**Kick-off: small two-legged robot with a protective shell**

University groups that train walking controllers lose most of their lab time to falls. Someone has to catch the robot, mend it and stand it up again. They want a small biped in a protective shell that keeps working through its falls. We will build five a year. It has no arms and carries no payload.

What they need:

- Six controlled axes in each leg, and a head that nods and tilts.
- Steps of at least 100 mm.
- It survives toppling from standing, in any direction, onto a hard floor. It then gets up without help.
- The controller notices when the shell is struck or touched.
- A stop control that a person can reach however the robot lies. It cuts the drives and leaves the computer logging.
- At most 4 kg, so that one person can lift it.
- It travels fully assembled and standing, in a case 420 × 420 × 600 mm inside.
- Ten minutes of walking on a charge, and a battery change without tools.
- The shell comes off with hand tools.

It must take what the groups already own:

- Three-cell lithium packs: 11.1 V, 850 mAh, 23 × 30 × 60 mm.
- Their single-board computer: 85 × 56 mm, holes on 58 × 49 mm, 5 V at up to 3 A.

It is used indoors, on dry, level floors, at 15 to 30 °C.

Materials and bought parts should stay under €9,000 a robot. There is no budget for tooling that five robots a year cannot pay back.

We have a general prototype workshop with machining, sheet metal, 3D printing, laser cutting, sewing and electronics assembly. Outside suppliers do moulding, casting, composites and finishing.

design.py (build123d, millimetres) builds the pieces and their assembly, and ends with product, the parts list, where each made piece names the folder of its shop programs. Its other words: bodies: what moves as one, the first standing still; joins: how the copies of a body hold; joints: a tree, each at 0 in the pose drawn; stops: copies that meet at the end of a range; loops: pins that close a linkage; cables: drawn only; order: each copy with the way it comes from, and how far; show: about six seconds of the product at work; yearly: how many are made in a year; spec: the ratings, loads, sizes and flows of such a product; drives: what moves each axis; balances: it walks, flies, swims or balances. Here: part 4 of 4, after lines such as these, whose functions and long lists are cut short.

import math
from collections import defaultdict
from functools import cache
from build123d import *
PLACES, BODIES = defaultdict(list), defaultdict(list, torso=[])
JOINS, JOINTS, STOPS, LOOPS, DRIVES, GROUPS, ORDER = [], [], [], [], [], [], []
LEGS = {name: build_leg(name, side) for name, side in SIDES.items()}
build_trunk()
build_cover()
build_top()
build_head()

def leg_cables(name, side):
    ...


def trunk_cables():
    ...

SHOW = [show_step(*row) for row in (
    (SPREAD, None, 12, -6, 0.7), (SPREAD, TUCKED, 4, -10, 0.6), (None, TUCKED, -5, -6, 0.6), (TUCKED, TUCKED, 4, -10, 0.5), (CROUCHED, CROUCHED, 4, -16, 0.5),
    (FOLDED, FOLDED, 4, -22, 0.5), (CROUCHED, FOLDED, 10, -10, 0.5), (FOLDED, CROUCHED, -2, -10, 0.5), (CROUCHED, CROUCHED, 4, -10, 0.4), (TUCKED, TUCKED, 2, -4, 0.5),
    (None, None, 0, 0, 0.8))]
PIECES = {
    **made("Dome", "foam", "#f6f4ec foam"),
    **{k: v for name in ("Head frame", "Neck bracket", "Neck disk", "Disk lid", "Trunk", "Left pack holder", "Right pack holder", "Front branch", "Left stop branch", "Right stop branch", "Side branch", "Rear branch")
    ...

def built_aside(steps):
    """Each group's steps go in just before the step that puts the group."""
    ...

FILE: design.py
product = {
    "name": "Biped with lantern cover",
    "yearly": 5,
    "pieces": PIECES,
    "bodies": dict(BODIES),
    "joins": JOINS,
    "joints": JOINTS,
    "stops": STOPS,
    "loops": LOOPS,
    "drives": DRIVES,
    "balances": True,
    "order": built_aside(ORDER),
    # Rails
    #   packs, 11.1 V: two 3S packs on XT30 plugs (15 A lasting, 30 A peak), each through its own 15 A fuse and ideal diode, so that neither charges the other. They are charged off the robot.
    #   guard, 11.1 V 2 mA: through a 0.5 A fuse and the power switch. Its comparator switches drives and computer off together under 9.6 V, and on again over 10.9 V.
    #   drives, 11.1 V: through two cut-off MOSFETs, whose gate line runs through both latching stop buttons in series, so that either opens it; 6.5 A at the rated torques, 32 A with all servos stalled.
    #     A capacitor and a suppressor take what the servos feed back.
    #   computer, 5 V 3 A: through a 3 A fuse, the feed's MOSFET, the converter and the red plug. It goes off with the power switch, and runs on when a stop button cuts the drives.
    #   logic, 3.3 V: the power board's regulator feeds the RS-485 transceiver and the buzzer; the computer's header feeds the inertial sensor.
    # Each servo has its own driver and encoder, and no brake. Each has its own four-wire lead from the power board, and draws at most 2.3 A through a 3 A plug and a 3 A fuse:
    #   for each leg, crank and hip pitch of the outer chain, the same of the inner chain, hip roll and ankle; then neck roll and neck pitch.
    # Bus, serial, sensor, contact microphone, audio and USB cables have several cores; but for the ankles' wires, each is drawn as one line
    # The serial cable joins the computer to the transceiver and the low-voltage buzzer. Two resistors hold the idle bus at its mark level, and a suppressor guards the pair.
    # On the computer's header, the feed takes pins 4 (5 V) and 6 (ground); the serial cable 8 (TX), 10 (RX), 11 (direction), 12 (buzzer) and 14 (ground);
    #   the inertial sensor 1 (3.3 V), 3 (SDA), 5 (SCL) and 9 (ground).
    # All microphones reach the computer through the microphone board, one audio cable and the USB sound card: the two in the lid on one channel, the contact microphone on the other.
    "cables": [*leg_cables("right", -1), *leg_cables("left", 1), *trunk_cables()],
    "show": SHOW,
    "spec": {"grams": 2900, "volts": 11.1},  # the mass is an estimate
}
